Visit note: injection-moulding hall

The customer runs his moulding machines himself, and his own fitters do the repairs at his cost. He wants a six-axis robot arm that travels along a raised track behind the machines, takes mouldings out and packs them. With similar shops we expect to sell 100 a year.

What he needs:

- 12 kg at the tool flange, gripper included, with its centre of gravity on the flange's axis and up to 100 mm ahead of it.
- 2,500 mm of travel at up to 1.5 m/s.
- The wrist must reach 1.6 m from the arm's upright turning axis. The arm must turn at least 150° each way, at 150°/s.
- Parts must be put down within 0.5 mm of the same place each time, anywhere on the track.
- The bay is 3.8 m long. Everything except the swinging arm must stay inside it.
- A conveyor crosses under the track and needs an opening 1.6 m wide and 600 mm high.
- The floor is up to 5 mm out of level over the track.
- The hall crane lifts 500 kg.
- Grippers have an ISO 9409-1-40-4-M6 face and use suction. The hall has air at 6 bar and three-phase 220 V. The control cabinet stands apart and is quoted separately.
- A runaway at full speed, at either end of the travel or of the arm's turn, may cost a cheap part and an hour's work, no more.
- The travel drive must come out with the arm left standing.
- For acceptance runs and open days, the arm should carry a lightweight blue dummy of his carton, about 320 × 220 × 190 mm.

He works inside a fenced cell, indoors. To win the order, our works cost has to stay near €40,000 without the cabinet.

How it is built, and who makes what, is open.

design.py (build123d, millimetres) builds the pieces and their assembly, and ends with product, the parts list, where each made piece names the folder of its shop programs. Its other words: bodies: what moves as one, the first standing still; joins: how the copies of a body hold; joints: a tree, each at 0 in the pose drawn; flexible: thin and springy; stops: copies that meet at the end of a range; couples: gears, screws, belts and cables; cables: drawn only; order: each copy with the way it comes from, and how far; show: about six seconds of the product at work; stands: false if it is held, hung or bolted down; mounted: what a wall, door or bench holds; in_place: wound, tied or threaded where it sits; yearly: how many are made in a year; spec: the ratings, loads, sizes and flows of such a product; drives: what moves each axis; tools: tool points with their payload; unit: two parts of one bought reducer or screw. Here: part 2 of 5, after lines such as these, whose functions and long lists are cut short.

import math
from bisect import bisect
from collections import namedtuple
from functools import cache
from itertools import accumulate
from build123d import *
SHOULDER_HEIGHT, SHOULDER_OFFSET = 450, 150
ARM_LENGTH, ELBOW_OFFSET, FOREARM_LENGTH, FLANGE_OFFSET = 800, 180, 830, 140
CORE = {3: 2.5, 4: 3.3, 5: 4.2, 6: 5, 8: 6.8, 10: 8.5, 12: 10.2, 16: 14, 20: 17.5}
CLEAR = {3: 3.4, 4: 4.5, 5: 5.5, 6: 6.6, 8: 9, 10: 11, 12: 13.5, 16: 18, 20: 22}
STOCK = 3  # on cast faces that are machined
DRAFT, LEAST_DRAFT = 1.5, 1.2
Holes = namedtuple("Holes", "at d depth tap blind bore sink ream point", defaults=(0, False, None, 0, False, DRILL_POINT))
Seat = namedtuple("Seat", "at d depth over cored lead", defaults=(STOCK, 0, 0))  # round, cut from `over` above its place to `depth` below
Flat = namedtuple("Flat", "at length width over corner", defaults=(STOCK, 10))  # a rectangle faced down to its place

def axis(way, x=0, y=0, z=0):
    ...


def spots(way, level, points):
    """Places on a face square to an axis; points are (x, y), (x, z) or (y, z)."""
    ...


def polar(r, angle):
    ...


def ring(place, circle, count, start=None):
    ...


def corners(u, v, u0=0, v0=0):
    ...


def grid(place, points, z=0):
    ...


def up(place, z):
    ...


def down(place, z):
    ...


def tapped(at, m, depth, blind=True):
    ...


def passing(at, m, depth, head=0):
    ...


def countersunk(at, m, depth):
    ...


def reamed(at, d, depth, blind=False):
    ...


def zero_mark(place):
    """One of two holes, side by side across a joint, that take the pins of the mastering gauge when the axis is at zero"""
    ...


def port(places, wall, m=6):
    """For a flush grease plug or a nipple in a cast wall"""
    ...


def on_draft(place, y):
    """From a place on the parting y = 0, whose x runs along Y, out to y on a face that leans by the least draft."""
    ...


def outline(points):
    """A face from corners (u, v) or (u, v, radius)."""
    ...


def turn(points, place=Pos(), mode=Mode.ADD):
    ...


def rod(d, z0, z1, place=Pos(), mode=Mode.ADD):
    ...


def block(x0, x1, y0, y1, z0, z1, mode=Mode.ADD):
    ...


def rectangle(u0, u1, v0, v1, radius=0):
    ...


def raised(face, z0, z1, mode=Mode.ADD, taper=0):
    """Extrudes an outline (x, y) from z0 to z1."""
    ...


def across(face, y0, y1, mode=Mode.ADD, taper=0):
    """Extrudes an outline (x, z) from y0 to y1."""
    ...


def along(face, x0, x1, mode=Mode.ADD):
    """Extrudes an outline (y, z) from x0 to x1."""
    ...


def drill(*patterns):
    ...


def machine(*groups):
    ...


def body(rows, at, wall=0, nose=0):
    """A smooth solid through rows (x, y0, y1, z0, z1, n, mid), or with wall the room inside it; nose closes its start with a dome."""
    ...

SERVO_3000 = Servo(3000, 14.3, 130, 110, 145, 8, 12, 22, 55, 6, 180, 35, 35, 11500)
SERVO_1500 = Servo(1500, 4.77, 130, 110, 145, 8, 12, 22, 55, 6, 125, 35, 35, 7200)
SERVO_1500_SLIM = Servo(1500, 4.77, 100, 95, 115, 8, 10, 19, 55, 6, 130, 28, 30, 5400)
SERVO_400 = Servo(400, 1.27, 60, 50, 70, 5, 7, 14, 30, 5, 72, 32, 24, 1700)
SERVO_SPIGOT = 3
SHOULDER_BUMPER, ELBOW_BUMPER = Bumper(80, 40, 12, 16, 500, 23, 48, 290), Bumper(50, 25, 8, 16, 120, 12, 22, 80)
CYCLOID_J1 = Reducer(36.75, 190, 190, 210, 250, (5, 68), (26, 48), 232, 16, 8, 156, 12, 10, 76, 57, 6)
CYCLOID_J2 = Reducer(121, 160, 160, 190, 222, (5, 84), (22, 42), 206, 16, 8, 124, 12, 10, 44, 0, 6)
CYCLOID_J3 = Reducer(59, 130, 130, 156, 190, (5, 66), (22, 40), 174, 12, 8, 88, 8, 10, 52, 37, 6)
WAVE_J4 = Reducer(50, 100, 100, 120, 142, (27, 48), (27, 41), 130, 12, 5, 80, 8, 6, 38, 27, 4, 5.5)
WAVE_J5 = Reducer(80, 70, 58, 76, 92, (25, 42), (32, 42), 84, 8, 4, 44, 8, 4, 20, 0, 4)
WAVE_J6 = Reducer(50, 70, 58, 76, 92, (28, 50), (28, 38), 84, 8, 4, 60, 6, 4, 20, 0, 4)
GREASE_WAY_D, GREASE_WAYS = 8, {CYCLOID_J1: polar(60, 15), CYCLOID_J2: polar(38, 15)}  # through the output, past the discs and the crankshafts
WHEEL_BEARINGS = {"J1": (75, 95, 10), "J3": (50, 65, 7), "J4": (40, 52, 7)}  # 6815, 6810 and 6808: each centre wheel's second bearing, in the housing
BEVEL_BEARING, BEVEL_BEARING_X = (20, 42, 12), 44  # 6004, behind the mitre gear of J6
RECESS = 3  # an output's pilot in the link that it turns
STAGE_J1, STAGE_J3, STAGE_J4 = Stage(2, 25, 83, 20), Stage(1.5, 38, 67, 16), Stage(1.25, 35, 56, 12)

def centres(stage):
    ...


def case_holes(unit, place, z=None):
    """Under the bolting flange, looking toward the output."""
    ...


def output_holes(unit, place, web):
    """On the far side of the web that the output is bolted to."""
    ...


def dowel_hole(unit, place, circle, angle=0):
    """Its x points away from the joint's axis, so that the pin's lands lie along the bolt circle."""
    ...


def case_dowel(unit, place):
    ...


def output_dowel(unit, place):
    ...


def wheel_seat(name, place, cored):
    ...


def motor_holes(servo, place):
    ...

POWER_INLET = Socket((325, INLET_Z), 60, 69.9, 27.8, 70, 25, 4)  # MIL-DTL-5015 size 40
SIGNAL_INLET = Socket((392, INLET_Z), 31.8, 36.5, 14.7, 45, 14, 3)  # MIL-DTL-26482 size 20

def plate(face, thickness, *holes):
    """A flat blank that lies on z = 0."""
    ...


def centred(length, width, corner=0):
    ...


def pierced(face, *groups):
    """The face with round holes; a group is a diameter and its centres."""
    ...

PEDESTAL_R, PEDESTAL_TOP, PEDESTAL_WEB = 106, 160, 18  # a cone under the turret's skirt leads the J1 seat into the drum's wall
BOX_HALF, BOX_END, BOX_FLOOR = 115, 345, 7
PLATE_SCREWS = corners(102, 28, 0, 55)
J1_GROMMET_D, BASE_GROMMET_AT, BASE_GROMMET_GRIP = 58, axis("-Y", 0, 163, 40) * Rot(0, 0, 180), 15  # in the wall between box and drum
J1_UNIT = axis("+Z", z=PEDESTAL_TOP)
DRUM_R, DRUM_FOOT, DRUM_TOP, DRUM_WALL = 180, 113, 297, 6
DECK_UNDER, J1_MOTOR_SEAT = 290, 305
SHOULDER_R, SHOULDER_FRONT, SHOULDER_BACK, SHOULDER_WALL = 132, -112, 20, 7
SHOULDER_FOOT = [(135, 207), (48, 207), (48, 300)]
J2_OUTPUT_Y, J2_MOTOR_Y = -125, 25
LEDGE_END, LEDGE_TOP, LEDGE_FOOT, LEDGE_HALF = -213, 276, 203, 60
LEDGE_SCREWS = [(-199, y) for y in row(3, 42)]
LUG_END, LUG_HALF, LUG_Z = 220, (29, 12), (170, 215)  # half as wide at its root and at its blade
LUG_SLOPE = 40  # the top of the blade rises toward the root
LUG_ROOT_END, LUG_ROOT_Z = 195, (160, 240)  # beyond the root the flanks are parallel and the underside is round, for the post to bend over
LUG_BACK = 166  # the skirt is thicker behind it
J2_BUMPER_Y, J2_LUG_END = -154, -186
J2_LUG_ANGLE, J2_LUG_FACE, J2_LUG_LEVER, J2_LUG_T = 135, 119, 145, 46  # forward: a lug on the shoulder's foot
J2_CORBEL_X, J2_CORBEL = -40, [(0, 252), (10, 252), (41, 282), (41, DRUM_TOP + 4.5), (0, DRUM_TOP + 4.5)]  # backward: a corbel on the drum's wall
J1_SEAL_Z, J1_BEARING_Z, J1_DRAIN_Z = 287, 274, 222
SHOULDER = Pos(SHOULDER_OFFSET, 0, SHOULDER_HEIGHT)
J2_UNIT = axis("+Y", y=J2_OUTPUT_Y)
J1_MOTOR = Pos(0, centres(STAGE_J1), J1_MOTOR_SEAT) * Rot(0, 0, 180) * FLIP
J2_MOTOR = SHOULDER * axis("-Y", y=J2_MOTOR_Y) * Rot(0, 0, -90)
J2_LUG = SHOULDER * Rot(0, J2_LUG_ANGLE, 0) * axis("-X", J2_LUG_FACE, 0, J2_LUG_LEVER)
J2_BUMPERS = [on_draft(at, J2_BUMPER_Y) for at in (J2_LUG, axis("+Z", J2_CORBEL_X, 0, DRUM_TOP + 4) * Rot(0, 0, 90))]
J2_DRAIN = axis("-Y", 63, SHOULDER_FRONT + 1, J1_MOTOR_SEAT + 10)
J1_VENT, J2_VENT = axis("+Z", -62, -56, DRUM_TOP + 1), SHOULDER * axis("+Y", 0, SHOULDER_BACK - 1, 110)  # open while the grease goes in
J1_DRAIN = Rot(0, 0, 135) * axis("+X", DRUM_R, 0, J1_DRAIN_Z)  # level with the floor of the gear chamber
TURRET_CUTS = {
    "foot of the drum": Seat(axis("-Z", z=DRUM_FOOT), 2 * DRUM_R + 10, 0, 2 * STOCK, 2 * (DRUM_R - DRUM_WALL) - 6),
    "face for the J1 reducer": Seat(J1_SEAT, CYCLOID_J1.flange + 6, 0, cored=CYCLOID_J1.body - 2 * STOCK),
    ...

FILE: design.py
TURRET_HOLES = {
    "J1 case": tapped(case_holes(CYCLOID_J1, J1_UNIT), 8, 20, False),
    "J1 motor": tapped(motor_holes(SERVO_1500, J1_MOTOR), 8, J1_MOTOR_SEAT - DECK_UNDER, False),
    "J2 case": tapped(case_holes(CYCLOID_J2, SHOULDER * J2_UNIT), 8, 21, False),
    "J2 motor": tapped(motor_holes(SERVO_3000, J2_MOTOR), 8, 14, False),
    "bumpers": tapped(J2_BUMPERS, SHOULDER_BUMPER.m, SHOULDER_BUMPER.stud + 3),
    "ledge": tapped(spots("+Z", LEDGE_TOP, LEDGE_SCREWS), 8, 17),
    "ledge through": Holes(spots("+Z", LEDGE_TOP, LEDGE_SCREWS), CORE[8], LEDGE_TOP - LEDGE_FOOT - 5),
    "J1 vent": tapped([J1_VENT], 6, DRUM_TOP + 1 - DECK_UNDER, False),
    "J2 vent": tapped([J2_VENT], 6, 8, False),
    "J1 drain": port([J1_DRAIN], DRUM_WALL + 5, 10),
    "J2 drain": tapped([J2_DRAIN], 10, 39, False),
    "J1 dowel": case_dowel(CYCLOID_J1, J1_UNIT),
    "J2 dowel": case_dowel(CYCLOID_J2, SHOULDER * J2_UNIT),
    "J1 zero": zero_mark(axis("+Y", 0, DRUM_R, DRUM_FOOT + 12)),
    "J2 zero": zero_mark(SHOULDER * axis("+X", SHOULDER_R - 2.5, SHOULDER_FRONT + 8)),
}


def roofed(low, high, half=200):
    """An outline (u, z) whose floor and roof lean toward each other on both sides of the parting u = 0."""
    drop = half * math.tan(math.radians(LEAST_DRAFT))
    return outline([(0, low), (half, low + drop), (half, high - drop), (0, high), (-half, high - drop), (-half, low + drop)])


def shoulder_outline():
    front, back = [(SHOULDER_OFFSET + u, SHOULDER_HEIGHT + v) for u, v in (polar(SHOULDER_R, -31), polar(SHOULDER_R, 193))]
    with BuildSketch() as sketch:
        with BuildLine():
            ThreePointArc(back, (SHOULDER_OFFSET, SHOULDER_HEIGHT + SHOULDER_R), front)
            Polyline(front, *SHOULDER_FOOT, back)
        make_face()
    face = sketch.face()
    return face if face.normal_at().Z > 0 else -face


@cache
def turret_outside():
    seat = J2_OUTPUT_Y + CYCLOID_J2.collar[1] - STOCK
    ledge = outline([(20 - DRUM_R, LEDGE_FOOT - 15), (20 - DRUM_R, LEDGE_TOP + STOCK), (LEDGE_END, LEDGE_TOP + STOCK), (LEDGE_END, LEDGE_TOP - 40), (LEDGE_END + 20, LEDGE_FOOT)])
    half = SHOULDER_BUMPER.d / 2 + 6
    stop_lug = outline([(-half, 0, 6), (half, 0, 6), (half, J2_LUG_T, 20), (-half, J2_LUG_T, 6)])
    root, blade = LUG_HALF
    with BuildPart() as lug:
        raised(outline([(DRUM_R - 5, -blade), (LUG_END, -blade, 3), (LUG_END + 0.3, 0), (LUG_END, blade, 3), (DRUM_R - 5, blade)]), LUG_Z[0] + blade, LUG_ROOT_Z[1] + 1)
        extrude(Pos(LUG_END, 0, LUG_Z[1]) * Rot(0, LUG_SLOPE, 0) * axis("+X", -DRUM_R) * roofed(-DRUM_R, 0), 2 * DRUM_R, mode=Mode.INTERSECT)
        turn([(0, DRUM_R - 5), (blade, DRUM_R - 5), (blade, LUG_END, 3), (0, LUG_END + 0.3)], axis("+X", z=LUG_Z[0] + blade))
        raised(outline([(DRUM_R - 5, -root), (LUG_ROOT_END, -blade), (LUG_ROOT_END + 0.3, 0), (LUG_ROOT_END, blade), (DRUM_R - 5, root)]), LUG_ROOT_Z[0] - 1, LUG_ROOT_Z[1] + 1)
        along(roofed(*LUG_ROOT_Z), 0, 2 * DRUM_R, Mode.INTERSECT)
    with BuildPart() as drum:
        turn([(0, 0), (DRUM_R, 0), (DRUM_R, DRUM_TOP + 4.5, 12), (0, DRUM_TOP + 4.5)], Rot(0, 0, 90))
        turn(J2_CORBEL, Pos(J2_CORBEL_X, J2_BUMPER_Y) * Rot(0, 0, 90))
        along(roofed(DRUM_FOOT - 2 * STOCK, DRUM_TOP + 4), -DRUM_R, DRUM_R, Mode.INTERSECT)
    with BuildPart() as pad:
        raised(outline([(-71, -45, 30), (71, -45, 30), (72, 0), (68, 172, 22), (-68, 172, 22), (-72, 0)]), DECK_UNDER - 10, J1_MOTOR_SEAT + 10)
        along(roofed(0, J1_MOTOR_SEAT + 2 * STOCK), -DRUM_R, DRUM_R, Mode.INTERSECT)
    with BuildPart() as turret:
        across(shoulder_outline(), 0, SHOULDER_FRONT, taper=DRAFT)
        across(shoulder_outline(), 0, SHOULDER_BACK, taper=DRAFT)
        turn([(0, 0), (84, 0), (82, J2_MOTOR_Y + STOCK), (0, J2_MOTOR_Y + STOCK)], SHOULDER * axis("+Y"))
        turn([(0, SHOULDER_FRONT - 1), (118, SHOULDER_FRONT - 1), (116, seat, 2), (0, seat)], SHOULDER * axis("+Y"), Mode.SUBTRACT)
        add(drum.part)
        add(pad.part)
        add(lug.part)
        extrude(J2_LUG * axis("-X") * stop_lug, -J2_LUG_END, taper=LEAST_DRAFT)
        for side in (-1, 1):
            across(ledge, 0, side * LEDGE_HALF, taper=DRAFT)
    return turret.part


@cache
def turret_room():
    inner, seat = DRUM_R - DRUM_WALL, PEDESTAL_TOP + CYCLOID_J1.collar[1]
    j1_bore, j2_seat = CYCLOID_J1.body / 2 - STOCK, J2_OUTPUT_Y + CYCLOID_J2.collar[1]
    shoulder, way, rim = SHOULDER * axis("+Y"), J1_GROMMET_D / 2, CYCLOID_J1.flange / 2
    with BuildPart() as room:
        across(Face(shoulder_outline().outer_wire().offset_2d(-SHOULDER_WALL - 2)), j2_seat + 10, SHOULDER_BACK - 9)
        block(-DRUM_R, 2 * DRUM_R, -DRUM_R, DRUM_R, 0, J1_MOTOR_SEAT + 5, Mode.SUBTRACT)
        rod(2 * SHOULDER_R - 10, SHOULDER_FRONT, j2_seat + 21, shoulder, Mode.SUBTRACT)
        rod(CYCLOID_J2.body - 2 * STOCK, j2_seat - STOCK, j2_seat + 30, shoulder)
        rod(SERVO_3000.pilot - 2 * STOCK, 0, J2_MOTOR_Y + STOCK, shoulder)
        turn([(0, DRUM_FOOT - 2 * STOCK), (inner, DRUM_FOOT - 2 * STOCK), (inner, seat, 5), (rim + 13, seat), (rim + 9, seat - STOCK), (j1_bore, seat - STOCK), (j1_bore, seat + 20), (rim + 3, seat + 20, 3),
              (rim + 15, seat + 9, 6), (inner, seat + 9, 5), (inner, DECK_UNDER, 5), (57, DECK_UNDER, 3), (55, J1_BEARING_Z, 2), (way, J1_BEARING_Z), (way, J1_MOTOR_SEAT + 2 * STOCK), (0, J1_MOTOR_SEAT + 2 * STOCK)])
        across(outline([(inner + 1, LUG_ROOT_Z[0] - 20), (LUG_BACK, LUG_ROOT_Z[0]), (LUG_BACK, seat + 1), (inner + 1, seat + 1)]), -DRUM_R, DRUM_R, Mode.SUBTRACT)
        turn(J2_CORBEL, Pos(J2_CORBEL_X, J2_BUMPER_Y) * Rot(0, 0, -90), Mode.SUBTRACT)
    return room.part


def make_turret():
    with BuildPart() as turret:
        add(turret_outside())
        add(turret_room(), mode=Mode.SUBTRACT)
        machine(*TURRET_CUTS.values())
        drill(*TURRET_HOLES.values())
    return turret.part


# ---------------------------------------------------------------- lower arm: J2 at the origin, J3 above it, all on the -y side
ARM_PARTING, ARM_WALL = -160, 7
# z, back edge, front edge, inner side, outer side
ARM_ROWS = [(40, -108, 92, -128, -176), (110, -119, 70, -123, -179), (220, -141, 43, -117, -187), (330, -153, 21, -115, -191), (445, -155, 7, -116, -192),
            (545, -150, 10, -121, -193), (650, -134, 28, -134, -193), (720, -113, 56, -146, -191), (780, -86, 76, -150, -186)]
ARM_ROOM = [(-113, 140), (49, 140), (25, 240), (45, 280), (45, 690), (-165, 690), (-165, 280), (-133, 240)]  # leaves the edges thicker where they meet the bumpers
HUB_R, HUB_FACE, HUB_WEB = 128, -188, 22
HUB_POCKET_R, HUB_COVER_D, HUB_COVER_DROP, HUB_COVER_CIRCLE = 108, 226, 5, 204
HEAD_R, HEAD_FACE, HEAD_POCKET_D, HEAD_WEB = 100, -198, 112, 22
HEAD_COVER_D, HEAD_COVER_BORE, HEAD_COVER_CIRCLE, HUB_COVER_T = 140, 64, 126, 2
J3_OUTPUT_Y = -148
CLAMP_LENGTH, CLAMP_WIDTH, CLAMP_HALF, CONDUIT = 110, 70, 24, 36
CLAMP_SCREWS = corners(26, 25)
ARM_CLAMPS = [axis("-Y", x, HEAD_FACE, z) * Rot(0, 0, lean) for x, z, lean in ((-33, 165, 8), (-58, 690, -8))]
ARM_WINDOWS = [(-62, -121, 275), (-73, -121, 420), (-66, -130, 565)]  # core prints, closed by plugs
ARM_WINDOW_D = 50
J3_UNIT = axis("+Y", y=J3_OUTPUT_Y)
ARM_HEAD = Pos(0, 0, ARM_LENGTH)
HUB_COVER, HEAD_COVER = axis("-Y", y=HUB_FACE + HUB_COVER_DROP), ARM_HEAD * axis("-Y", y=HEAD_FACE + HUB_COVER_T)
ARM_CUTS = {
    "seat of the J2 output": Seat(up(J2_UNIT, RECESS), CYCLOID_J2.output, RECESS, 0, 0, 0.8),
    "seat of the J3 output": Seat(up(ARM_HEAD * J3_UNIT, RECESS), CYCLOID_J3.output, RECESS, 0, 0, 0.8),
    "face for a core plug": [Seat(axis("+Y", *at), ARM_WINDOW_D + 12, 0, 11, ARM_WINDOW_D - 2 * STOCK) for at in ARM_WINDOWS],
    "bore for a core plug": [Seat(axis("+Y", *at), ARM_WINDOW_D, 16, 0, ARM_WINDOW_D - 2 * STOCK) for at in ARM_WINDOWS],
    "seat of the hub cover": Seat(HUB_COVER, HUB_COVER_D, 0, HUB_COVER_DROP, 180),
    "floor of the hub": Seat(down(J2_UNIT, -HUB_WEB), 146, 0),
    "face of the head": Seat(up(HEAD_COVER, HUB_COVER_T), 2 * HEAD_R - 10, 0, cored=HEAD_POCKET_D - 12),
    "seat of the head cover": Seat(HEAD_COVER, HEAD_COVER_D + 1, 0, HUB_COVER_T, HEAD_POCKET_D - 12),
    "pocket of the head": Seat(HEAD_COVER, HEAD_POCKET_D, J3_OUTPUT_Y - HEAD_WEB - HEAD_FACE - HUB_COVER_T, 0),
    "cable way": Seat(down(ARM_HEAD * J3_UNIT, -HEAD_WEB), 32, HEAD_WEB + 1, 0, 0, 2),
    "pad for a clamp": [Flat(at, CLAMP_WIDTH + 24, CLAMP_LENGTH + 10) for at in ARM_CLAMPS],
}
ARM_HOLES = {
    "J2 output": passing(output_holes(CYCLOID_J2, J2_UNIT, HUB_WEB), 10, HUB_WEB),
    "J3 output": passing(output_holes(CYCLOID_J3, ARM_HEAD * J3_UNIT, HEAD_WEB), 10, HEAD_WEB),
    "grease": tapped([down(J2_UNIT * Pos(*GREASE_WAYS[CYCLOID_J2]), -HUB_WEB)], 6, HUB_WEB, False),
    "cover": tapped(ring(HUB_COVER, HUB_COVER_CIRCLE, 4), 4, 10),
    "tooling": Holes(ring(axis("-Y", y=J2_OUTPUT_Y - HUB_WEB - 13), 186, 4, 0), 8, HUB_WEB + 16),
    "clamp through": Holes(grid(ARM_CLAMPS[1], [(u, v) for u, v in CLAMP_SCREWS if v > 0]), CORE[6], 60),
    "head cover": tapped(ring(HEAD_COVER, HEAD_COVER_CIRCLE, 3, 60), 4, 10),
    "clamps": tapped([at * Pos(u, v) for at in ARM_CLAMPS for u, v in CLAMP_SCREWS], 6, 14),
    "J2 dowel": output_dowel(CYCLOID_J2, J2_UNIT),
    "J3 dowel": output_dowel(CYCLOID_J3, ARM_HEAD * J3_UNIT),
    "J2 zero": zero_mark(axis("+X", HUB_R - 1, J2_OUTPUT_Y - 9)),
    "J3 zero": zero_mark(ARM_HEAD * axis("-X", -HEAD_R, J3_OUTPUT_Y - 6)),
}


def shank(wall=0):
    rows = [(z, -front, -back, -inner, -outer, 3.2, -ARM_PARTING) for z, back, front, inner, outer in ARM_ROWS]
    return body(rows, Plane((0, 0, 0), x_dir=(0, 0, 1), z_dir=(0, -1, 0)), wall)


@cache
def arm_outside():
    hub, head = axis("+Y"), ARM_HEAD * axis("+Y")
    hub_inner, head_inner = J2_OUTPUT_Y + RECESS, J3_OUTPUT_Y + RECESS
    floor, head_floor = J2_OUTPUT_Y - HUB_WEB - STOCK, J3_OUTPUT_Y - HEAD_WEB - STOCK
    with BuildPart() as pocket:
        turn([(0, HUB_FACE - 1), (HUB_POCKET_R, HUB_FACE - 1), (HUB_POCKET_R - 2, floor + 10, 5), (84, floor + 10, 5), (76, floor, 3), (0, floor)], hub)
        for at in ring(hub, HUB_COVER_CIRCLE + 4, 4):
            turn([(0, HUB_FACE - 2), (10, HUB_FACE - 2), (12, floor + 12), (0, floor + 12)], at, Mode.SUBTRACT)
    with BuildPart() as arm:
        add(shank())
        turn([(0, HUB_FACE), (HUB_R - 1, HUB_FACE, 8), (HUB_R, ARM_PARTING), (HUB_R - 1.5, hub_inner, 4), (0, hub_inner)], hub)
        turn([(0, HEAD_FACE - STOCK), (HEAD_R - 1.5, HEAD_FACE - STOCK, 24), (HEAD_R, ARM_PARTING), (HEAD_R - 0.5, head_inner, 3), (0, head_inner)], head)
        for at in ARM_CLAMPS:
            extrude(up(at, -22) * rectangle(-CLAMP_WIDTH / 2 - 3, CLAMP_WIDTH / 2 + 3, -37, 37, 10), 22 + STOCK, taper=3)
        add(pocket.part, mode=Mode.SUBTRACT)
        turn([(0, HEAD_FACE - 4), (HEAD_POCKET_D / 2 - 3, HEAD_FACE - 4), (HEAD_POCKET_D / 2 - 4.5, head_floor, 4), (0, head_floor)], head, Mode.SUBTRACT)
    return arm.part


@cache
def arm_room():
    with BuildPart() as room:
        add(shank(ARM_WALL))
        across(outline(ARM_ROOM), -250, -50, Mode.INTERSECT)
        for at in ARM_CLAMPS:
            extrude(up(at, -21) * rectangle(-CLAMP_WIDTH / 2 - 1, CLAMP_WIDTH / 2 + 1, -35, 35, 10), 22, mode=Mode.SUBTRACT)
        for at in ARM_WINDOWS:
            rod(ARM_WINDOW_D + 22, -10, 12, axis("+Y", *at), Mode.SUBTRACT)
            rod(ARM_WINDOW_D - 2 * STOCK, -20, -6, axis("+Y", *at))
    return room.part


def make_lower_arm():
    with BuildPart() as arm:
        add(arm_outside())
        add(arm_room(), mode=Mode.SUBTRACT)
        machine(*ARM_CUTS.values())
        drill(*ARM_HOLES.values())
    return arm.part


# ---------------------------------------------------------------- elbow: J3 at the origin, x along the forearm
# x, underside, top, half width, fullness
ELBOW_ROWS = [(-190, -8, 254, 95, 2.6), (-60, -50, 286, 102, 2.8), (10, -70, 306, 104, 2.9), (60, -62, 304, 103, 2.9), (92, -42, 298, 100, 2.8),
              (135, 10, 313, 97, 2.7), (185, 52, 312, 92, 2.6), (245, 86, 292, 81, 2.3), (299, 111, 249, 69, 2)]
ELBOW_DOME, ELBOW_WALL, COVER_WALL = 80, 6, 3.5
COVER_FRONT, COVER_FOOT, COVER_GAP = 86, 126, 2.9
COVER_GASKET_T = 4  # closed-cell foam, squeezed in the gap
COVER_SCREWS = [(x, side * y) for x, y in ((-120, 80), (25, 89)) for side in (-1, 1)]
GEAR_CASE_R, GEAR_CASE_BACK, SCOOP_Z = 106, 3, 88  # the far side is cut back for the J3 motor
J3_MOTOR_Y, J3_MOTOR_ANGLE = 7, -8
J3_SEAL, J4_SEAL = (35, 47, 7), (25, 35, 6)
# The lower arm's edges meet a bumper 1 to 3 degrees past each end of the range. An overrun with the rated load brings 101 J: 11 mm and 20 kN. Both stand on one cast lug.
J3_BUMPER_Y, J3_LUG_END = -165, -190
J3_LUG_FACES = [("+X", 114, -94, 102), ("-X", 0, 87, 108)]  # each face's way and angle, its distance from J3 and its lever
J3_LUG_HALF, J3_LUG_BACK = 32, 16
J3_BOSS_ANGLE, J3_BOSS, J3_BOSS_DEPTH = 35, (60, 155, -52, 52, 26), 47  # ties the lug to the gear case
NOSE_X, BULKHEAD_X, BULKHEAD_T = 284, 190, 12
J3_BEARING_Y, J4_BEARING_X = -14, 206
J3_DATUM_D = 42  # bored through with the reducer's seat; the motor's pilot and the seal's seat are set from it
J3_GREASE = spots("+Y", GEAR_CASE_BACK, [(-72, 0), (-4, -72), (-4, 70)])  # a way in, a drain and a vent
J4_GREASE = [Location(Plane(at, z_dir=way)) for at, way in (((235, 81.7, 215), (2, 9, 1)), ((235, 79.6, 150), (5, 19, -4)))]
GROMMET_AT, GROMMET_D, GROMMET_GRIP = axis("+Z", -5, 55, SCOOP_Z + 8), 44, 7
GROMMET_WAYS = {"harness": (-4, 4, 16), "signals": (-11, -9, 10), "air": (1, -12, 6), "J3 power": (11, -2, 9), "J3 encoder": (9, 10, 5)}
VALVE_AT, JUNCTION_AT, PAD_SCREWS = axis("+Z", -10, -45, 117), axis("+Z", -100, 42, SCOOP_Z + 16), [(-24, 0), (24, 0)]
EXHAUST_AT, EXHAUST_WALL = axis("+Z", 55, 42, SCOOP_Z + 14), 12  # the ejector blows out through a silencer in the motor room's floor
J3_MOTOR_AT = polar(centres(STAGE_J3), J3_MOTOR_ANGLE)
J3_MOTOR = axis("-Y", J3_MOTOR_AT[0], J3_MOTOR_Y, J3_MOTOR_AT[1]) * Rot(0, 0, J3_MOTOR_ANGLE + 90)
J3_SEAT = down(J3_UNIT, CYCLOID_J3.collar[1])
J3_SEAL_AT = axis("+Y", y=J3_MOTOR_Y)
J3_LUG = [Rot(0, angle, 0) * axis(way, u, 0, lever) for way, angle, u, lever in J3_LUG_FACES]
J3_BUMPERS = [on_draft(at, J3_BUMPER_Y) for at in J3_LUG]
J4_UNIT = axis("-X", NOSE_X + WAVE_J4.collar[1], 0, ELBOW_OFFSET)
J4_SEAT = down(J4_UNIT, WAVE_J4.collar[1])
J4_MOTOR = axis("+X", BULKHEAD_X, 0, ELBOW_OFFSET + centres(STAGE_J4))
J4_SEAL_AT = axis("-X", BULKHEAD_X, 0, ELBOW_OFFSET)
ELBOW_CUTS = {
    "face for the J3 reducer": Seat(J3_SEAT, 2 * GEAR_CASE_R + 4, 0, cored=CYCLOID_J3.body - 2 * STOCK),
    "seat of the J3 wheel's bearing": wheel_seat("J3", axis("-Y", y=J3_BEARING_Y), 38),
    "datum bore": Seat(axis("-Y", y=J3_BEARING_Y), J3_DATUM_D, J3_MOTOR_Y + STOCK + 1 - J3_BEARING_Y, 0, 38),
    "seat of the J4 wheel's bearing": wheel_seat("J4", axis("+X", J4_BEARING_X, 0, ELBOW_OFFSET), 28),
    "bore for the J3 reducer": Seat(J3_SEAT, CYCLOID_J3.body, 25, 0, CYCLOID_J3.body - 2 * STOCK, 1),
    "face for the J3 motor": Flat(down(J3_MOTOR, 0), 116, 116),
    "face round the J3 seal": Seat(J3_SEAL_AT, 82, 0, cored=38),
    "bore for the J3 motor": Seat(down(J3_MOTOR, 0), SERVO_1500_SLIM.pilot, SERVO_SPIGOT + 1, 0, 0, 0.8),
    "way for the J3 pinion": Seat(up(down(J3_MOTOR, 0), -SERVO_SPIGOT - 1), 64, 13, 0),
    "seat of the J3 seal": Seat(J3_SEAL_AT, J3_SEAL[1], J3_SEAL[2], 0, 38, 0.8),
    "face for the J4 reducer": Seat(J4_SEAT, 170, 0, cored=WAVE_J4.body - 2 * STOCK),
    "bore for the J4 reducer": Seat(J4_SEAT, WAVE_J4.body, 19, 0, WAVE_J4.body - 2 * STOCK, 0.8),
    "face for the J4 motor": Seat(down(J4_MOTOR, 0), 84, 0),
    "face round the J4 seal": Seat(J4_SEAL_AT, 46, 0, cored=28),
    "bore for the J4 motor": Seat(down(J4_MOTOR, 0), SERVO_400.pilot, BULKHEAD_T + 1, 0),
    "seat of the J4 seal": Seat(J4_SEAL_AT, J4_SEAL[1], J4_SEAL[2], 0, 28, 0.8),
    "post for the cover": [Seat(at, 26, 0) for at in spots("+Z", COVER_FOOT, COVER_SCREWS)],
    "pad for a block": [Flat(at, 76, 44) for at in (VALVE_AT, JUNCTION_AT)],
    "face for the silencer": Seat(EXHAUST_AT, 32, 0),
    "face for the grommet": Seat(GROMMET_AT, GROMMET_D + 12, 0),
    "bore for the grommet": Seat(GROMMET_AT, GROMMET_D, 10, 0),
}
ELBOW_HOLES = {
    "J3 case": tapped(case_holes(CYCLOID_J3, J3_UNIT), 8, 19),
    "J3 motor": tapped(motor_holes(SERVO_1500_SLIM, J3_MOTOR), 8, 17),
    "J4 case": tapped(case_holes(WAVE_J4, J4_UNIT), WAVE_J4.m, 13),
    "J4 motor": tapped(motor_holes(SERVO_400, J4_MOTOR), 5, BULKHEAD_T, False),
    "cover": tapped(spots("+Z", COVER_FOOT, COVER_SCREWS), 5, 12),
    "pads": tapped([pad * Pos(*at) for pad in (VALVE_AT, JUNCTION_AT) for at in PAD_SCREWS], 4, 9),
    "bumpers": tapped(J3_BUMPERS, ELBOW_BUMPER.m, ELBOW_BUMPER.stud + 2),
    "silencer": tapped([EXHAUST_AT], 12, EXHAUST_WALL + 1, False),
    "J3 grease": port(J3_GREASE, 10),
    "J4 grease": port(J4_GREASE, ELBOW_WALL + 1),
    "J3 dowel": case_dowel(CYCLOID_J3, J3_UNIT),
    "J4 dowel": case_dowel(WAVE_J4, J4_UNIT),
    "J3 zero": zero_mark(axis("-X", 1.5 - GEAR_CASE_R, -100)),
    "J4 zero": zero_mark(axis("+Y", NOSE_X - 10, 74.5, ELBOW_OFFSET)),
}


@cache
def elbow_skin(wall=0):
    rows = [(x, low, high, -half, half, n, 0) for x, low, high, half, n in ELBOW_ROWS]
    return body(rows, Plane.XZ, wall, ELBOW_DOME)


def scoop(wall=0):
    return outline([(GEAR_CASE_BACK - wall, -200), (200, -200), (200, SCOOP_Z + 6 + wall), (GEAR_CASE_BACK - wall, SCOOP_Z + wall, 6 + wall)])


@cache
def gear_case():
    """The J3 gear case: a drum round the reducer, a box under the motor, and the boss under the lug."""
    front = J3_OUTPUT_Y + CYCLOID_J3.collar[1] - STOCK
    boss = Rot(0, 0, J3_BOSS_ANGLE) * rectangle(*J3_BOSS)
    with BuildPart() as case:
        turn([(0, front), (GEAR_CASE_R - 2, front), (GEAR_CASE_R + 1, 0), (GEAR_CASE_R + 0.8, GEAR_CASE_BACK), (0, GEAR_CASE_BACK)], axis("+Y"))
        extrude(up(J3_MOTOR, J3_MOTOR_Y - GEAR_CASE_BACK) * rectangle(-54, 54, -54, 54, 14), 72, taper=4)
        extrude(up(J3_SEAT, -J3_BOSS_DEPTH) * boss, J3_BOSS_DEPTH + STOCK, taper=LEAST_DRAFT)
    return case.part


def elbow_lug():
    """On the parting: from the inner ends of its two faces, over their outer ends, round its back."""
    ends = [(-J3_LUG_HALF, 0, 8), (J3_LUG_HALF, 0, 6), (J3_LUG_HALF, -J3_LUG_BACK, 8)]
    sides = [[((at * Pos(0, side * v, w)).position, r) for v, w, r in ends] for at, side in zip(J3_LUG, (1, -1))]
    return outline([(p.X, p.Z, r) for p, r in sides[0] + sides[1][::-1]])

@cache
def elbow_outside():
    with BuildPart() as elbow:
        add(elbow_skin())
        along(scoop(), -300, 400, Mode.SUBTRACT)
        block(NOSE_X + STOCK, 400, -150, 150, -100, 400, Mode.SUBTRACT)
        add(gear_case())
        across(elbow_lug(), 0, J3_LUG_END, taper=LEAST_DRAFT)
        extrude(up(down(J3_MOTOR, 0), -6) * rectangle(-52, 52, -52, 52, 12), 6 + STOCK, taper=3)
        turn([(0, -6), (39, -6), (37, STOCK), (0, STOCK)], J3_SEAL_AT)
    return elbow.part


@cache
def elbow_room():
    """All that the core forms: the motor room, which the cover closes, and both gear chambers."""
    j3_seat, nose = J3_OUTPUT_Y + CYCLOID_J3.collar[1], axis("+X", 0, 0, ELBOW_OFFSET)
    with BuildPart() as room:
        add(elbow_skin(ELBOW_WALL))
        along(scoop(ELBOW_WALL + 1), -300, 400, Mode.SUBTRACT)
        add(gear_case(), mode=Mode.SUBTRACT)
        block(BULKHEAD_X - STOCK, BULKHEAD_X + BULKHEAD_T, -150, 150, -100, 400, Mode.SUBTRACT)
        block(NOSE_X - 18, 400, -150, 150, -100, 400, Mode.SUBTRACT)
        block(-220, COVER_FRONT + COVER_GAP, -120, 120, COVER_FOOT - COVER_GAP, 330)
        for at in spots("+Z", COVER_FOOT, COVER_SCREWS):
            turn([(0, -34), (12, -22), (12, -COVER_GAP - 3), (7, -COVER_GAP - 1), (6.5, STOCK), (0, STOCK)], at, Mode.SUBTRACT)
        for at, deep in ((VALVE_AT, 18), (JUNCTION_AT, 12)):
            extrude(up(at, -deep) * rectangle(-32, 32, -16, 16, 6), deep + STOCK, mode=Mode.SUBTRACT)
        rod(GROMMET_D + 10, -4, 2, GROMMET_AT, Mode.SUBTRACT)
        rod(26, -EXHAUST_WALL, STOCK, EXHAUST_AT, Mode.SUBTRACT)
        rod(60, BULKHEAD_X, J4_BEARING_X, nose, Mode.SUBTRACT)
        rod(28, BULKHEAD_X - 10, BULKHEAD_X + 20, nose)
        rod(WAVE_J4.body - 2 * STOCK, NOSE_X - 25, NOSE_X + STOCK, nose)
        turn([(0, j3_seat - STOCK), (CYCLOID_J3.body / 2 - STOCK, j3_seat - STOCK), (CYCLOID_J3.body / 2 - STOCK, j3_seat + 24), (GEAR_CASE_R - 8, j3_seat + 30, 5),
              (GEAR_CASE_R - 7, -7, 5), (39, -7), (38, J3_BEARING_Y), (19, J3_BEARING_Y), (19, J3_MOTOR_Y + STOCK), (0, J3_MOTOR_Y + STOCK)], axis("+Y"))
        turn([(0, 14), (40, 14, 4), (40, 67, 8), (0, 67)], J3_MOTOR)
    return room.part


def make_elbow_housing():
    with BuildPart() as elbow:
        add(elbow_outside())
        add(elbow_room(), mode=Mode.SUBTRACT)
        machine(*ELBOW_CUTS.values())
        drill(*ELBOW_HOLES.values())
    return elbow.part


COVER_GRIP, COVER_TOWER, COVER_NOTCH_Z = 16, 22, (184, 184, 222, 222)
COVER_RIM = Flat(axis("-Z", (COVER_FRONT + ELBOW_ROWS[0][0]) / 2, 0, COVER_FOOT), 300, 230, 2)
COVER_NOTCHES = [Flat(axis("+Z", x, y + math.copysign(8, y), z), 12, 28, 45, 5.5) for (x, y), z in zip(COVER_SCREWS, COVER_NOTCH_Z)]
COVER_HOLES = [passing(spots("+Z", z, [at]), 5, z - COVER_FOOT, z - COVER_FOOT - COVER_GRIP) for at, z in zip(COVER_SCREWS, COVER_NOTCH_Z)]


@cache
def cover_outside():
    with BuildPart() as cover:
        add(elbow_skin())
        block(-300, COVER_FRONT, -150, 150, COVER_FOOT - COVER_RIM.over, 400, Mode.INTERSECT)
    return cover.part


@cache
def cover_room():
    with BuildPart() as room:
        add(elbow_skin(COVER_WALL))
        block(-300, COVER_FRONT + 5, -150, 150, COVER_FOOT - 5, 400, Mode.INTERSECT)
        for x, y in COVER_SCREWS:
            raised(Pos(x, y) * Rot(0, 0, math.copysign(90, y)) * rectangle(-COVER_TOWER / 2, 40, -COVER_TOWER / 2, COVER_TOWER / 2, 10), COVER_FOOT - 10, 400, Mode.SUBTRACT)
    return room.part


def make_elbow_cover():
    with BuildPart() as cover:
        add(cover_outside())
        add(cover_room(), mode=Mode.SUBTRACT)
        machine(COVER_RIM, COVER_NOTCHES)
        drill(*COVER_HOLES)
    return cover.part


def rim_gasket(plane, rays):
    """A strip as wide as the housing's wall, on the plane; each ray (u, v, angle) crosses that wall."""
    def edge(wall):
        aims = [Axis(plane.from_local_coords((u, v)), plane.x_dir.rotate(Axis((0, 0, 0), plane.z_dir), angle)) for u, v, angle in rays]
        hits = [max((hit for hit, _ in elbow_skin(wall).find_intersection_points(aim)), key=aim.direction.dot) for aim in aims]
        return [tuple(plane.to_local_coords(hit))[:2] for hit in hits]

    outer, inner = edge(0), edge(ELBOW_WALL)
    with BuildSketch() as strip:
        with BuildLine():
            for points in (outer, inner):
                for k in range(0, len(rays) - 1, 2):
                    ThreePointArc(*points[k:k + 3])
            for k in (0, -1):
                Line(outer[k], inner[k])
        make_face()
    face = strip.face()
    return plate(face if face.normal_at().Z > 0 else -face, COVER_GASKET_T)


RIM_PLANE, ARCH_PLANE = Plane.XY.offset(COVER_FOOT - COVER_GAP), Plane.YZ.offset(COVER_FRONT + COVER_GAP - COVER_GASKET_T)


def make_rim_gasket():
    dome_x, front = ELBOW_ROWS[0][0] + ELBOW_DOME, COVER_FRONT + COVER_GAP
    flank = [front + (dome_x - front) * k / 4 for k in range(4)]
    return rim_gasket(RIM_PLANE, [(x, 0, 90) for x in flank] + [(dome_x, 0, 90 + 15 * k) for k in range(13)] + [(x, 0, -90) for x in reversed(flank)])


def make_arch_gasket():
    return rim_gasket(ARCH_PLANE, [(0, RIM_PLANE.origin.Z + COVER_GASKET_T, 10 * k) for k in range(19)])


# ---------------------------------------------------------------- forearm: the wrist centre at the origin, y along J5
FORE_HALF, FORE_HIGH, FORE_WALL = 88, 65, 7
NECK_X = NOSE_X + WAVE_J4.collar[1] - WAVE_J4.collar[0] + 2 - FOREARM_LENGTH
# x, half width, corner radius
FORE_SHOULDER = [(-492, FORE_HIGH + 0.5, 63), (-480, 69, 56), (-465, 80, 34), (-450, FORE_HALF + 1, 13), (-440, FORE_HALF + STOCK, 8)]
FORK_GAP, FORK_ROOT, FORK_R = 61, -122, 44
J4_OUTPUT_X, NECK_WEB, NECK_BORE = NOSE_X + WAVE_J4.collar[1] - FOREARM_LENGTH, 14, 58
ROOT_AT, ROOT_WINDOW_D, ROOT_COVER_D, ROOT_CIRCLE = axis("+X", FORK_ROOT - 2), 92, 112, 102  # a straight driver reaches the J4 screws through it
NECK_WAYS = {name: (*polar(7, 26 + 72 * k), d) for k, (name, d) in enumerate((("J5 encoder", 5), ("J5 power", 6), ("J6 encoder", 5), ("air", 6), ("J6 power", 6)))}
PAD_Y, POCKET_START = 70, -430  # the seats in the side pockets
FEED_RIB = 30  # so wide, in each side pocket: it feeds the prong's seat from the fork's root as the casting freezes
BELT_J5, BELT_J6 = 245, 345  # from each motor to the J5 axis
MOTOR_WINDOW = (-52, 36, -33, 33)
MOTOR_PLATE, MOTOR_PLATE_T, MOTOR_PLATE_SCREWS = (-70, 54, -39, 39), 5, corners(52, 32, -8)  # the screws stand outside the belt's runs
BELT_TAKE_UP = 3  # each way
SIDE_SCREWS = [(x, side * 54) for x in (-400, -235, -70) for side in (-1, 1)] + [(55, 0)]
J5_OUTPUT_Y = WAVE_J5.collar[0] - PAD_Y
J4_OUTPUT = axis("-X", J4_OUTPUT_X)
NECK_GROMMET_AT = axis("+X", J4_OUTPUT_X + NECK_WEB)
J5_UNIT = axis("-Y", y=J5_OUTPUT_Y)
J5_MOTOR, J6_MOTOR = axis("-Y", -BELT_J5, -PAD_Y), axis("+Y", -BELT_J6, PAD_Y)
SUPPORT = axis("+Y", y=PAD_Y)
FORE_SIDES = [axis("-Y", y=-FORE_HALF), axis("+Y", y=FORE_HALF)]
FORE_CUTS = {
    "face for the cover": [Flat(at * Pos(-195, 0), 560, 2 * FORE_HIGH + 24) for at in FORE_SIDES],
    "face of the prong": [Seat(at, WAVE_J5.flange + 2, 0, cored=WAVE_J5.body - 2 * STOCK) for at in (axis("-Y", y=-PAD_Y), SUPPORT)],
    "bore of the prong": [Seat(at, WAVE_J5.body, PAD_Y - FORK_GAP + 2, 0, WAVE_J5.body - 2 * STOCK, 0.5) for at in (axis("-Y", y=-PAD_Y), SUPPORT)],
    "pad for the motor plate": [Flat(at * Pos(-8, 0), 136, 90) for at in (J5_MOTOR, J6_MOTOR)],
    "end of the neck": Seat(axis("-X", NECK_X), 2 * FORE_HIGH + 8, 0, cored=2 * (FORE_HIGH - FORE_WALL)),
    "seat of the J4 output": Seat(up(J4_OUTPUT, RECESS), WAVE_J4.output, RECESS, 0, NECK_BORE, 0.5),
    "back of the web": Seat(down(J4_OUTPUT, -NECK_WEB), WAVE_J4.out_circle + 14, 0, 2, NECK_BORE),
}
FORE_HOLES = {
    "J4 output": passing([down(at, -NECK_WEB) for at in output_holes(WAVE_J4, J4_OUTPUT, NECK_WEB)], WAVE_J4.out_m, NECK_WEB),
    "J5 case": tapped(ring(axis("-Y", y=-PAD_Y), WAVE_J5.circle, WAVE_J5.count), 4, PAD_Y - FORK_GAP + 1, False),
    "support": tapped(ring(SUPPORT, WAVE_J5.circle, WAVE_J5.count), 4, PAD_Y - FORK_GAP + 1, False),
    "plates": tapped([at * Pos(u, v) for at in (J5_MOTOR, J6_MOTOR) for u, v in MOTOR_PLATE_SCREWS], 4, PAD_Y - FORK_GAP, False),
    "covers": tapped([at * Pos(u, v) for at in FORE_SIDES for u, v in SIDE_SCREWS], 4, 10),
    "air": tapped([axis("-Z", -175, 0, -FORE_HIGH)], 10, FORE_WALL, False),
    "root": tapped(ring(ROOT_AT, ROOT_CIRCLE, 4), 4, FORE_WALL, False),
    "J4 dowel": output_dowel(WAVE_J4, J4_OUTPUT),
    "J5 dowel": dowel_hole(WAVE_J5, up(J5_UNIT, WAVE_J5.collar[0]), WAVE_J5.circle),
    "J4 zero": zero_mark(axis("+Y", NECK_X + 8, FORE_HIGH + 0.5)),
    "J5 zero": zero_mark(axis("-Z", 0, 3 - PAD_Y, -FORE_HIGH)),
}


def side_outline(start, half, corner):
    """The forearm from the side: square at the root, round about J5."""
    with BuildSketch() as sketch:
        with BuildLine():
            FilletPolyline((0, half), (start, half), (start, -half), (0, -half), radius=corner)
            ThreePointArc((0, -half), (half, 0), (0, half))
        make_face()
    face = sketch.face()
    return face if face.normal_at().Z > 0 else -face


def pocket_outline(start, half):
    """The side pocket, with a boss at each cover screw."""
    with BuildSketch() as sketch:
        add(side_outline(start, half, 16))
        for x, z in SIDE_SCREWS:
            with Locations(Pos(x, z) * Rot(0, 0, math.copysign(90, z) if z else 0) * Pos(6, 0)):
                SlotCenterToCenter(12, 14, mode=Mode.SUBTRACT)
    return sketch.face()


@cache
def forearm_outside():
    wide, straight = FORE_HALF + STOCK, FORE_SHOULDER[-1][0]
    lean = FORE_HIGH * math.tan(math.radians(LEAST_DRAFT))
    girth = lambda half, r: outline([(half, 0), (half - lean, FORE_HIGH, r), (lean - half, FORE_HIGH, r), (-half, 0), (lean - half, -FORE_HIGH, r), (half - lean, -FORE_HIGH, r)])
    rows = [Pos(x, 0, 0) * (Plane.YZ * girth(half, corner)) for x, half, corner in FORE_SHOULDER]
    fork = outline([(FORK_ROOT, 0.8 - FORK_GAP, FORK_R), (100, 0.8 - FORK_GAP), (100, FORK_GAP - 0.8), (FORK_ROOT, FORK_GAP - 0.8, FORK_R)])
    with BuildPart() as forearm:
        along(girth(*FORE_SHOULDER[-1][1:]), straight, 0)
        turn([(0, -wide), (FORE_HIGH, lean - wide, FORE_SHOULDER[-1][2]), (FORE_HIGH, wide - lean, FORE_SHOULDER[-1][2]), (0, wide)], axis("+Y") * Rot(0, 0, 180))
        loft(rows)
        along(girth(*FORE_SHOULDER[0][1:]), NECK_X - STOCK, FORE_SHOULDER[0][0])
        for side in (-1, 1):
            raised(fork, 0, side * (FORE_HIGH + 5), Mode.SUBTRACT, -1.2)
    return forearm.part


@cache
def forearm_room():
    inner, web = FORE_HIGH - FORE_WALL, J4_OUTPUT_X + NECK_WEB + 2
    with BuildPart() as room:
        for side in (-1, 1):
            across(pocket_outline(POCKET_START, inner), side * (PAD_Y - 2), side * (FORE_HALF + STOCK))
        for at in (axis("-Y", y=-PAD_Y), SUPPORT):
            rod(WAVE_J5.flange, -4, STOCK, at, Mode.SUBTRACT)
            extrude(up(at, -4) * rectangle(FORK_ROOT, 0, -FEED_RIB / 2, FEED_RIB / 2, 6), 4 + STOCK, mode=Mode.SUBTRACT)
            rod(WAVE_J5.body - 2 * STOCK, FORK_GAP - PAD_Y - 2, 10, at)
        for at in (J5_MOTOR, J6_MOTOR):
            extrude(up(at, -4) * rectangle(*MOTOR_PLATE, 6), 4 + STOCK, mode=Mode.SUBTRACT)
            extrude(up(at, -15) * rectangle(*MOTOR_WINDOW, 3), 25)
        extrude(up(axis("-Y", -BELT_J6 - 20, -PAD_Y), -15) * rectangle(-56, 46, -40, 40, 12), 25)
        extrude(up(axis("+Y", 30 - BELT_J5, PAD_Y), -15) * rectangle(-46, 56, -40, 40, 12), 25)
        along(rectangle(-FORK_GAP, FORK_GAP, -inner, inner, 12), -458, FORK_ROOT - FORE_WALL - 2)
        turn([(0, -10), (ROOT_WINDOW_D / 2, -10), (ROOT_WINDOW_D / 2, 0), (ROOT_COVER_D / 2 + 1, 0), (ROOT_COVER_D / 2 + 1, FORK_R), (0, FORK_R)], ROOT_AT)
        turn([(0, web), (50, web), (inner - 2, web + 14), (inner - 2, -455), (0, -455)], axis("+X"))
        turn([(0, NECK_X - STOCK), (inner, NECK_X - STOCK), (inner, J4_OUTPUT_X - RECESS, 6), (NECK_BORE / 2, J4_OUTPUT_X - RECESS), (NECK_BORE / 2, web + 1), (0, web + 1)], axis("+X"))
    return room.part


def make_forearm():
    with BuildPart() as forearm:
        add(forearm_outside())
        add(forearm_room(), mode=Mode.SUBTRACT)
        machine(*FORE_CUTS.values())
        drill(*FORE_HOLES.values())
    return forearm.part


SIDE_START, SIDE_HIGH, SIDE_DEPTH, SIDE_WALL, SIDE_GRIP = -438, 64, 23, 4, 7
GASKET_T, GASKET_GAP = 1.5, 1.25  # as cut, and as squeezed
SIDE_RIM = Flat(axis("-Z", -190), 540, 2 * SIDE_HIGH + 24, 2)
SIDE_HOLES = passing(spots("+Z", SIDE_DEPTH, SIDE_SCREWS), 4, SIDE_DEPTH, SIDE_DEPTH - SIDE_GRIP)


@cache
def side_cover_outside():
    with BuildPart() as cover:
        raised(side_outline(SIDE_START, SIDE_HIGH, 24), -2, SIDE_DEPTH, taper=2)
        fillet(cover.edges().group_by(Axis.Z)[-1], 12)
    return cover.part


@cache
def side_cover_room():
    with BuildPart() as room:
        raised(side_outline(SIDE_START + SIDE_WALL + 1, SIDE_HIGH - SIDE_WALL - 1, 19), -2, SIDE_DEPTH - SIDE_WALL, taper=2)
        fillet(room.edges().group_by(Axis.Z)[-1], 8)
        for x, y in SIDE_SCREWS:
            raised(Pos(x, y) * Rot(0, 0, math.copysign(90, y) if y else 0) * rectangle(-8.5, 20, -8.5, 8.5, 8), SIDE_DEPTH, -3, Mode.SUBTRACT, 2)
    return room.part


def make_side_cover():
    with BuildPart() as cover:
        add(side_cover_outside())
        add(side_cover_room(), mode=Mode.SUBTRACT)
        machine(SIDE_RIM)
        drill(SIDE_HOLES)
    return cover.part


# ---------------------------------------------------------------- wrist housing: x along J6
WRIST_R, WRIST_HALF, WRIST_NOSE_R, WRIST_FRONT, NOSE_SCREWS = 60, 57, 59, 80, 8
WRIST_WEB, SEAT_BORE, SEAT_FLANGE, SEAT_Y, SEAT_CIRCLE, NOSE_CIRCLE = 8, 54, 74, 50, 64, 106
BEVEL_WALL = (42, 58)  # from and to, along J6
J6_UNIT = axis("-X", WRIST_FRONT + WAVE_J6.collar[1])
J6_SEAT = down(J6_UNIT, WAVE_J6.collar[1])
WRIST_SIDES = [axis("-Y", y=-WRIST_HALF), axis("+Y", y=WRIST_HALF)]
WRIST_CUTS = {
    "drive side": Seat(WRIST_SIDES[0], 100, 0, cored=60),
    "seat of the J5 output": Seat(WRIST_SIDES[0], WAVE_J5.output, WRIST_HALF + J5_OUTPUT_Y, 0, 0, 0.8),
    "support side": Seat(WRIST_SIDES[1], 100, 0, cored=SEAT_BORE - 2 * STOCK),
    "face for the bearing seat": Seat(WRIST_SIDES[1], SEAT_FLANGE + 0.5, WRIST_HALF - SEAT_Y, 0, SEAT_BORE - 2 * STOCK),
    "bore for the bearing seat": Seat(axis("+Y", y=SEAT_Y), SEAT_BORE, 17, 0, SEAT_BORE - 2 * STOCK, 0.5),
    "back of the web": Seat(down(J5_UNIT, -WRIST_WEB), SEAT_BORE - 1, 0),
    "face for the J6 reducer": Seat(J6_SEAT, 2 * WRIST_NOSE_R + 8, 0, cored=WAVE_J6.body - 2 * STOCK),
    "bore for the J6 reducer": Seat(J6_SEAT, WAVE_J6.body, 15, 0, WAVE_J6.body - 2 * STOCK, 0.5),
    "seat of the bevel's bearing": Seat(axis("+X", BEVEL_WALL[1]), BEVEL_BEARING[1], BEVEL_WALL[1] - BEVEL_WALL[0] + 1, 0, BEVEL_BEARING[1] - 2 * STOCK, 0.5),
}
WRIST_HOLES = {
    "J5 output": passing([down(at, -WRIST_WEB) for at in output_holes(WAVE_J5, J5_UNIT, WRIST_WEB)], 4, WRIST_WEB),
    "seat": tapped(ring(axis("+Y", y=SEAT_Y), SEAT_CIRCLE, 6), 4, 10),
    "J6 case": tapped(case_holes(WAVE_J6, J6_UNIT), 4, 10),
    "nose": tapped(ring(J6_SEAT, NOSE_CIRCLE, NOSE_SCREWS), 4, 9),
    "grease": port([Rot(0, angle, 0) * axis("-X", -WRIST_R) for angle in (-50, 50)], 8),
    "J5 dowel": output_dowel(WAVE_J5, J5_UNIT),
    "J6 dowel": case_dowel(WAVE_J6, J6_UNIT),
    "J5 zero": zero_mark(axis("-Z", 0, -38, -WRIST_R)),
}


@cache
def wrist_outside():
    wide = WRIST_HALF + STOCK
    with BuildPart() as wrist:
        turn([(0, -wide), (WRIST_R, -wide, 16), (WRIST_R, wide, 16), (0, wide)], axis("+Y") * Rot(0, 0, 180))
        turn([(0, 5), (50, 5), (WRIST_NOSE_R - 1, 55, 40), (WRIST_NOSE_R, WRIST_FRONT + STOCK), (0, WRIST_FRONT + STOCK)], axis("+X"))
    return wrist.part


@cache
def wrist_room():
    floor, bore = J5_OUTPUT_Y + WRIST_WEB + STOCK, SEAT_BORE / 2 - STOCK
    with BuildPart() as room:
        turn([(0, floor), (WRIST_R - 8, floor, 6), (WRIST_R - 8, SEAT_Y - 16, 6), (bore, SEAT_Y - 16), (bore, WRIST_HALF + STOCK), (0, WRIST_HALF + STOCK)], axis("+Y"))
        rod(BEVEL_BEARING[1] + 12, *BEVEL_WALL, axis("+X"), Mode.SUBTRACT)
        rod(BEVEL_BEARING[1] - 2 * STOCK, 20, BEVEL_WALL[1], axis("+X"))
        rod(WAVE_J6.body - 2 * STOCK, BEVEL_WALL[1], WRIST_FRONT + STOCK, axis("+X"))
        turn([(0, -WRIST_HALF - STOCK), (WAVE_J5.output / 2 - STOCK, -WRIST_HALF - STOCK), (WAVE_J5.output / 2 - STOCK, J5_OUTPUT_Y - STOCK), (0, J5_OUTPUT_Y - STOCK)], axis("+Y"))
    return room.part


def make_wrist_housing():
    with BuildPart() as wrist:
        add(wrist_outside())
        add(wrist_room(), mode=Mode.SUBTRACT)
        machine(*WRIST_CUTS.values())
        drill(*WRIST_HOLES.values())
    return wrist.part


# ---------------------------------------------------------------- connector plate and backup board
CONNECTOR_PLATE, CONNECTOR_AT = (222, 96, 3), axis("-Y", 0, BOX_END + 3, 55)  # its outer face on z = 0
POWER_SOCKET, SIGNAL_SOCKET = POWER_INLET._replace(at=(60, 0), reach=30), SIGNAL_INLET._replace(at=(5, -19), reach=70)
AIR_INLET = (5, 27)
BOARD, BOARD_X, BOARD_LIFT, BOARD_SCREWS = (80, 66, 1.6), -53, 10, corners(35, 28)
CELL_AT = (-26, 14)  # the plus pin of a Keystone 2460 holder for an AA cell
HOLDER_RIVETS = [(CELL_AT[0] + 2.75, CELL_AT[1] + 6), (CELL_AT[0] + 49.25, CELL_AT[1] - 6)]
BOARD_AT = CONNECTOR_AT * Pos(BOARD_X, 0, BOARD_LIFT)
STANDOFFS = [(BOARD_X + u, v) for u, v in BOARD_SCREWS]
CONNECTOR_HOLES = [*[tapped(spots("-Z", 0, corners(socket.screws, socket.screws, *socket.at)), socket.m, CONNECTOR_PLATE[2], False) for socket in (POWER_SOCKET, SIGNAL_SOCKET)],
                   reamed(spots("-Z", 0, STANDOFFS), 4.2, CONNECTOR_PLATE[2])]


def make_connector_plate():
    screws = [(x, z - CONNECTOR_AT.position.Z) for x, z in PLATE_SCREWS]
    face = pierced(centred(*CONNECTOR_PLATE[:2], 5), (CLEAR[5], screws), (10.3, [AIR_INLET]), *[(socket.body + 0.5, [socket.at]) for socket in (POWER_SOCKET, SIGNAL_SOCKET)])
    return plate(face, CONNECTOR_PLATE[2], *CONNECTOR_HOLES)


def make_backup_board():
    return plate(pierced(centred(*BOARD[:2]), (3.2, BOARD_SCREWS), (2.6, HOLDER_RIVETS)), BOARD[2])


# ---------------------------------------------------------------- spur stages and cable sleeves of J1, J3 and J4
# wheel_z: where the wheel lies over the reducer's output face; neck: from the wheel to its bearing; spacer: from the reducer's input to the wheel
Sleeve = namedtuple("Sleeve", "outside inside flange circle end")
Hollow = namedtuple("Hollow", "unit servo stage wheel_z spigot flange circle count m hub sleeve bearing neck spacer", defaults=(0,))
HOLLOW_J1 = Hollow(CYCLOID_J1, SERVO_1500, STAGE_J1, 91, 66, 124, 112, 6, 6, 36, Sleeve(55, 50, 100, 88, 135), WHEEL_BEARINGS["J1"], 3)  # the wheel's screws pass outside its bearing
HOLLOW_J3 = Hollow(CYCLOID_J3, SERVO_1500_SLIM, STAGE_J3, 100, 43, 78, 67, 6, 5, 31, Sleeve(35, 30, 75, 63, 157), WHEEL_BEARINGS["J3"], 18)
HOLLOW_J4 = Hollow(WAVE_J4, SERVO_400, STAGE_J4, 105, 33, 65, 55, 4, 4, 26, Sleeve(25, 20, 64, 50, 138), WHEEL_BEARINGS["J4"], 2, 43)
HOLLOWS = {"J1": HOLLOW_J1, "J3": HOLLOW_J3, "J4": HOLLOW_J4}
SLEEVE_SEAT, SLEEVE_FLANGE_T, SLEEVE_TRACK = 8, 4, 16  # the floor of its recess in the output; its end is hardened and ground for the lip seal
SHAFT_SHOULDER, LEAD_IN, INPUT_PILOT = SERVO_SPIGOT + 1, 0.5, 8
BACKLASH = 0.06  # of the module
END_SCREW = {22: 8, 19: 6, 14: 5}  # DIN 332 centre threads of the motor shafts
KEY_RISE = {3: 1.2, 5: 2, 6: 2.5, 8: 3}  # DIN 6885 keys, above the shaft


def gear_outline(module, teeth):
    """Involute teeth of 20 degrees, with a tooth on +x."""
    pitch = module * teeth / 2
    base, tip, root = pitch * math.cos(math.radians(20)), pitch + module, pitch - 1.25 * module
    involute = lambda r: math.tan(math.acos(base / r)) - math.acos(base / r)
    half = lambda r: math.degrees((math.pi / 2 - BACKLASH) * module / 2 / pitch + involute(pitch) - involute(max(r, base)))
    foot, step, edges = max(root, base), 360 / teeth, []
    for k in range(teeth):
        at = lambda r, side, k=k: polar(r, k * step + side * half(r))
        for side in (-1, 1):
            edges.append(Edge.make_three_point_arc(at(foot, side), at((2 * foot + tip) / 3, side), at(tip, side)))
            if foot > root:
                edges.append(Edge.make_line(at(root, side), at(foot, side)))
        edges += [Edge.make_line(at(tip, -1), at(tip, 1)), Edge.make_line(at(root, 1), at(root, -1, k + 1))]
    face = Face(Wire(edges))
    return face if face.normal_at().Z > 0 else -face


def keyway(shaft, key, z0, z1):
    block(0, shaft / 2 + KEY_RISE[key] + 0.3, -key / 2, key / 2, z0, z1, Mode.SUBTRACT)


def lead_in(d, z0, z1):
    """A bore from z0 to z1, chamfered at both mouths."""
    r = d / 2
    turn([(0, z0), (r + LEAD_IN, z0), (r, z0 + LEAD_IN), (r, z1 - LEAD_IN), (r + LEAD_IN, z1), (0, z1)], mode=Mode.SUBTRACT)


def pinion_span(drive):
    """Along the motor's shaft: the hub's end, where the teeth start, and where they end."""
    end = drive.servo.reach + 0.5
    return SHAFT_SHOULDER, end - drive.stage.width - 2, end


def pinion(drive):
    start, teeth, end = pinion_span(drive)
    with BuildPart() as gear:
        raised(gear_outline(drive.stage.module, drive.stage.pinion), teeth, end)
        rod(drive.hub, start, teeth)
        lead_in(drive.servo.shaft, start, end)
        keyway(drive.servo.shaft, drive.servo.key, start, end)
    return gear.part


def wheel_holes(drive):
    return countersunk(ring(axis("+Z", z=drive.stage.width), drive.circle, drive.count), drive.m, drive.stage.width)


def wheel_hub(drive, stock=0):
    """From the wheel's face, over the shoulder, to the end of the bearing's journal."""
    (bore, _, width), face = drive.bearing, drive.stage.width
    r, shoulder = journal(bore) + stock, face + drive.neck
    return [(bore / 2 + 1.8, face), (bore / 2 + 1.8, shoulder), (r, shoulder), (r, shoulder + width - LEAD_IN - stock), (r - LEAD_IN - stock, shoulder + width)]


def wheel(drive):
    hub = wheel_hub(drive)
    with BuildPart() as gear:
        raised(gear_outline(drive.stage.module, drive.stage.wheel), 0, drive.stage.width)
        turn([(0, drive.stage.width), *hub, (0, hub[-1][1])])
        lead_in(drive.spigot, 0, hub[-1][1])
        drill(wheel_holes(drive))
    return gear.part


def sleeve_profile(drive, stock=0):
    r, bore, rim, end, face = drive.sleeve.outside / 2, drive.sleeve.inside / 2, spigot(drive.sleeve.flange) + stock, drive.sleeve.end, SLEEVE_SEAT - SLEEVE_FLANGE_T
    return [(bore + 1.5, face), (rim, face), (rim, SLEEVE_SEAT - 0.3 - stock), (rim - 0.3 - stock, SLEEVE_SEAT), (r + stock, SLEEVE_SEAT), (r + stock, end - 2), (r - 0.8, end), (bore + 1, end), (bore, end - 1), (bore, face + 1.5)]


def sleeve_holes(drive):
    return countersunk(ring(axis("-Z", z=SLEEVE_SEAT - SLEEVE_FLANGE_T), drive.sleeve.circle, 4), 4, SLEEVE_FLANGE_T)


def sleeve_ring_bore(drive):
    return drive.unit.hollow + 3


def spacer_profile(drive):
    r, bore, socket, pilot, top = drive.flange / 2, drive.unit.hollow / 2 + 0.5, drive.spigot / 2, spigot(drive.spigot), drive.spacer
    return [(socket + LEAD_IN, 0), (r, 0), (r, top), (pilot, top), (pilot, top + INPUT_PILOT - LEAD_IN), (pilot - LEAD_IN, top + INPUT_PILOT), (bore, top + INPUT_PILOT),
            (bore, INPUT_PILOT + 1), (socket, INPUT_PILOT + 1), (socket, LEAD_IN)]


def spacer_holes(drive):
    top = axis("+Z", z=drive.spacer)
    return passing(ring(top, drive.circle, drive.count, 0), drive.m, drive.spacer, drive.spacer - 21), tapped(ring(top, drive.circle, drive.count), drive.m, 10)


def turned(profile, *holes):
    with BuildPart() as piece:
        turn(profile)
        drill(*holes)
    return piece.part


def make_j1_pinion():
    return pinion(HOLLOW_J1)


def make_j3_pinion():
    return pinion(HOLLOW_J3)


def make_j4_pinion():
    return pinion(HOLLOW_J4)


def make_j1_wheel():
    return wheel(HOLLOW_J1)


def make_j3_wheel():
    return wheel(HOLLOW_J3)


def make_j4_wheel():
    return wheel(HOLLOW_J4)


def make_j4_spacer():
    return turned(spacer_profile(HOLLOW_J4), *spacer_holes(HOLLOW_J4))


def make_j1_sleeve():
    return turned(sleeve_profile(HOLLOW_J1), sleeve_holes(HOLLOW_J1))


def make_j3_sleeve():
    return turned(sleeve_profile(HOLLOW_J3), sleeve_holes(HOLLOW_J3))


def make_j4_sleeve():
    return turned(sleeve_profile(HOLLOW_J4), sleeve_holes(HOLLOW_J4))
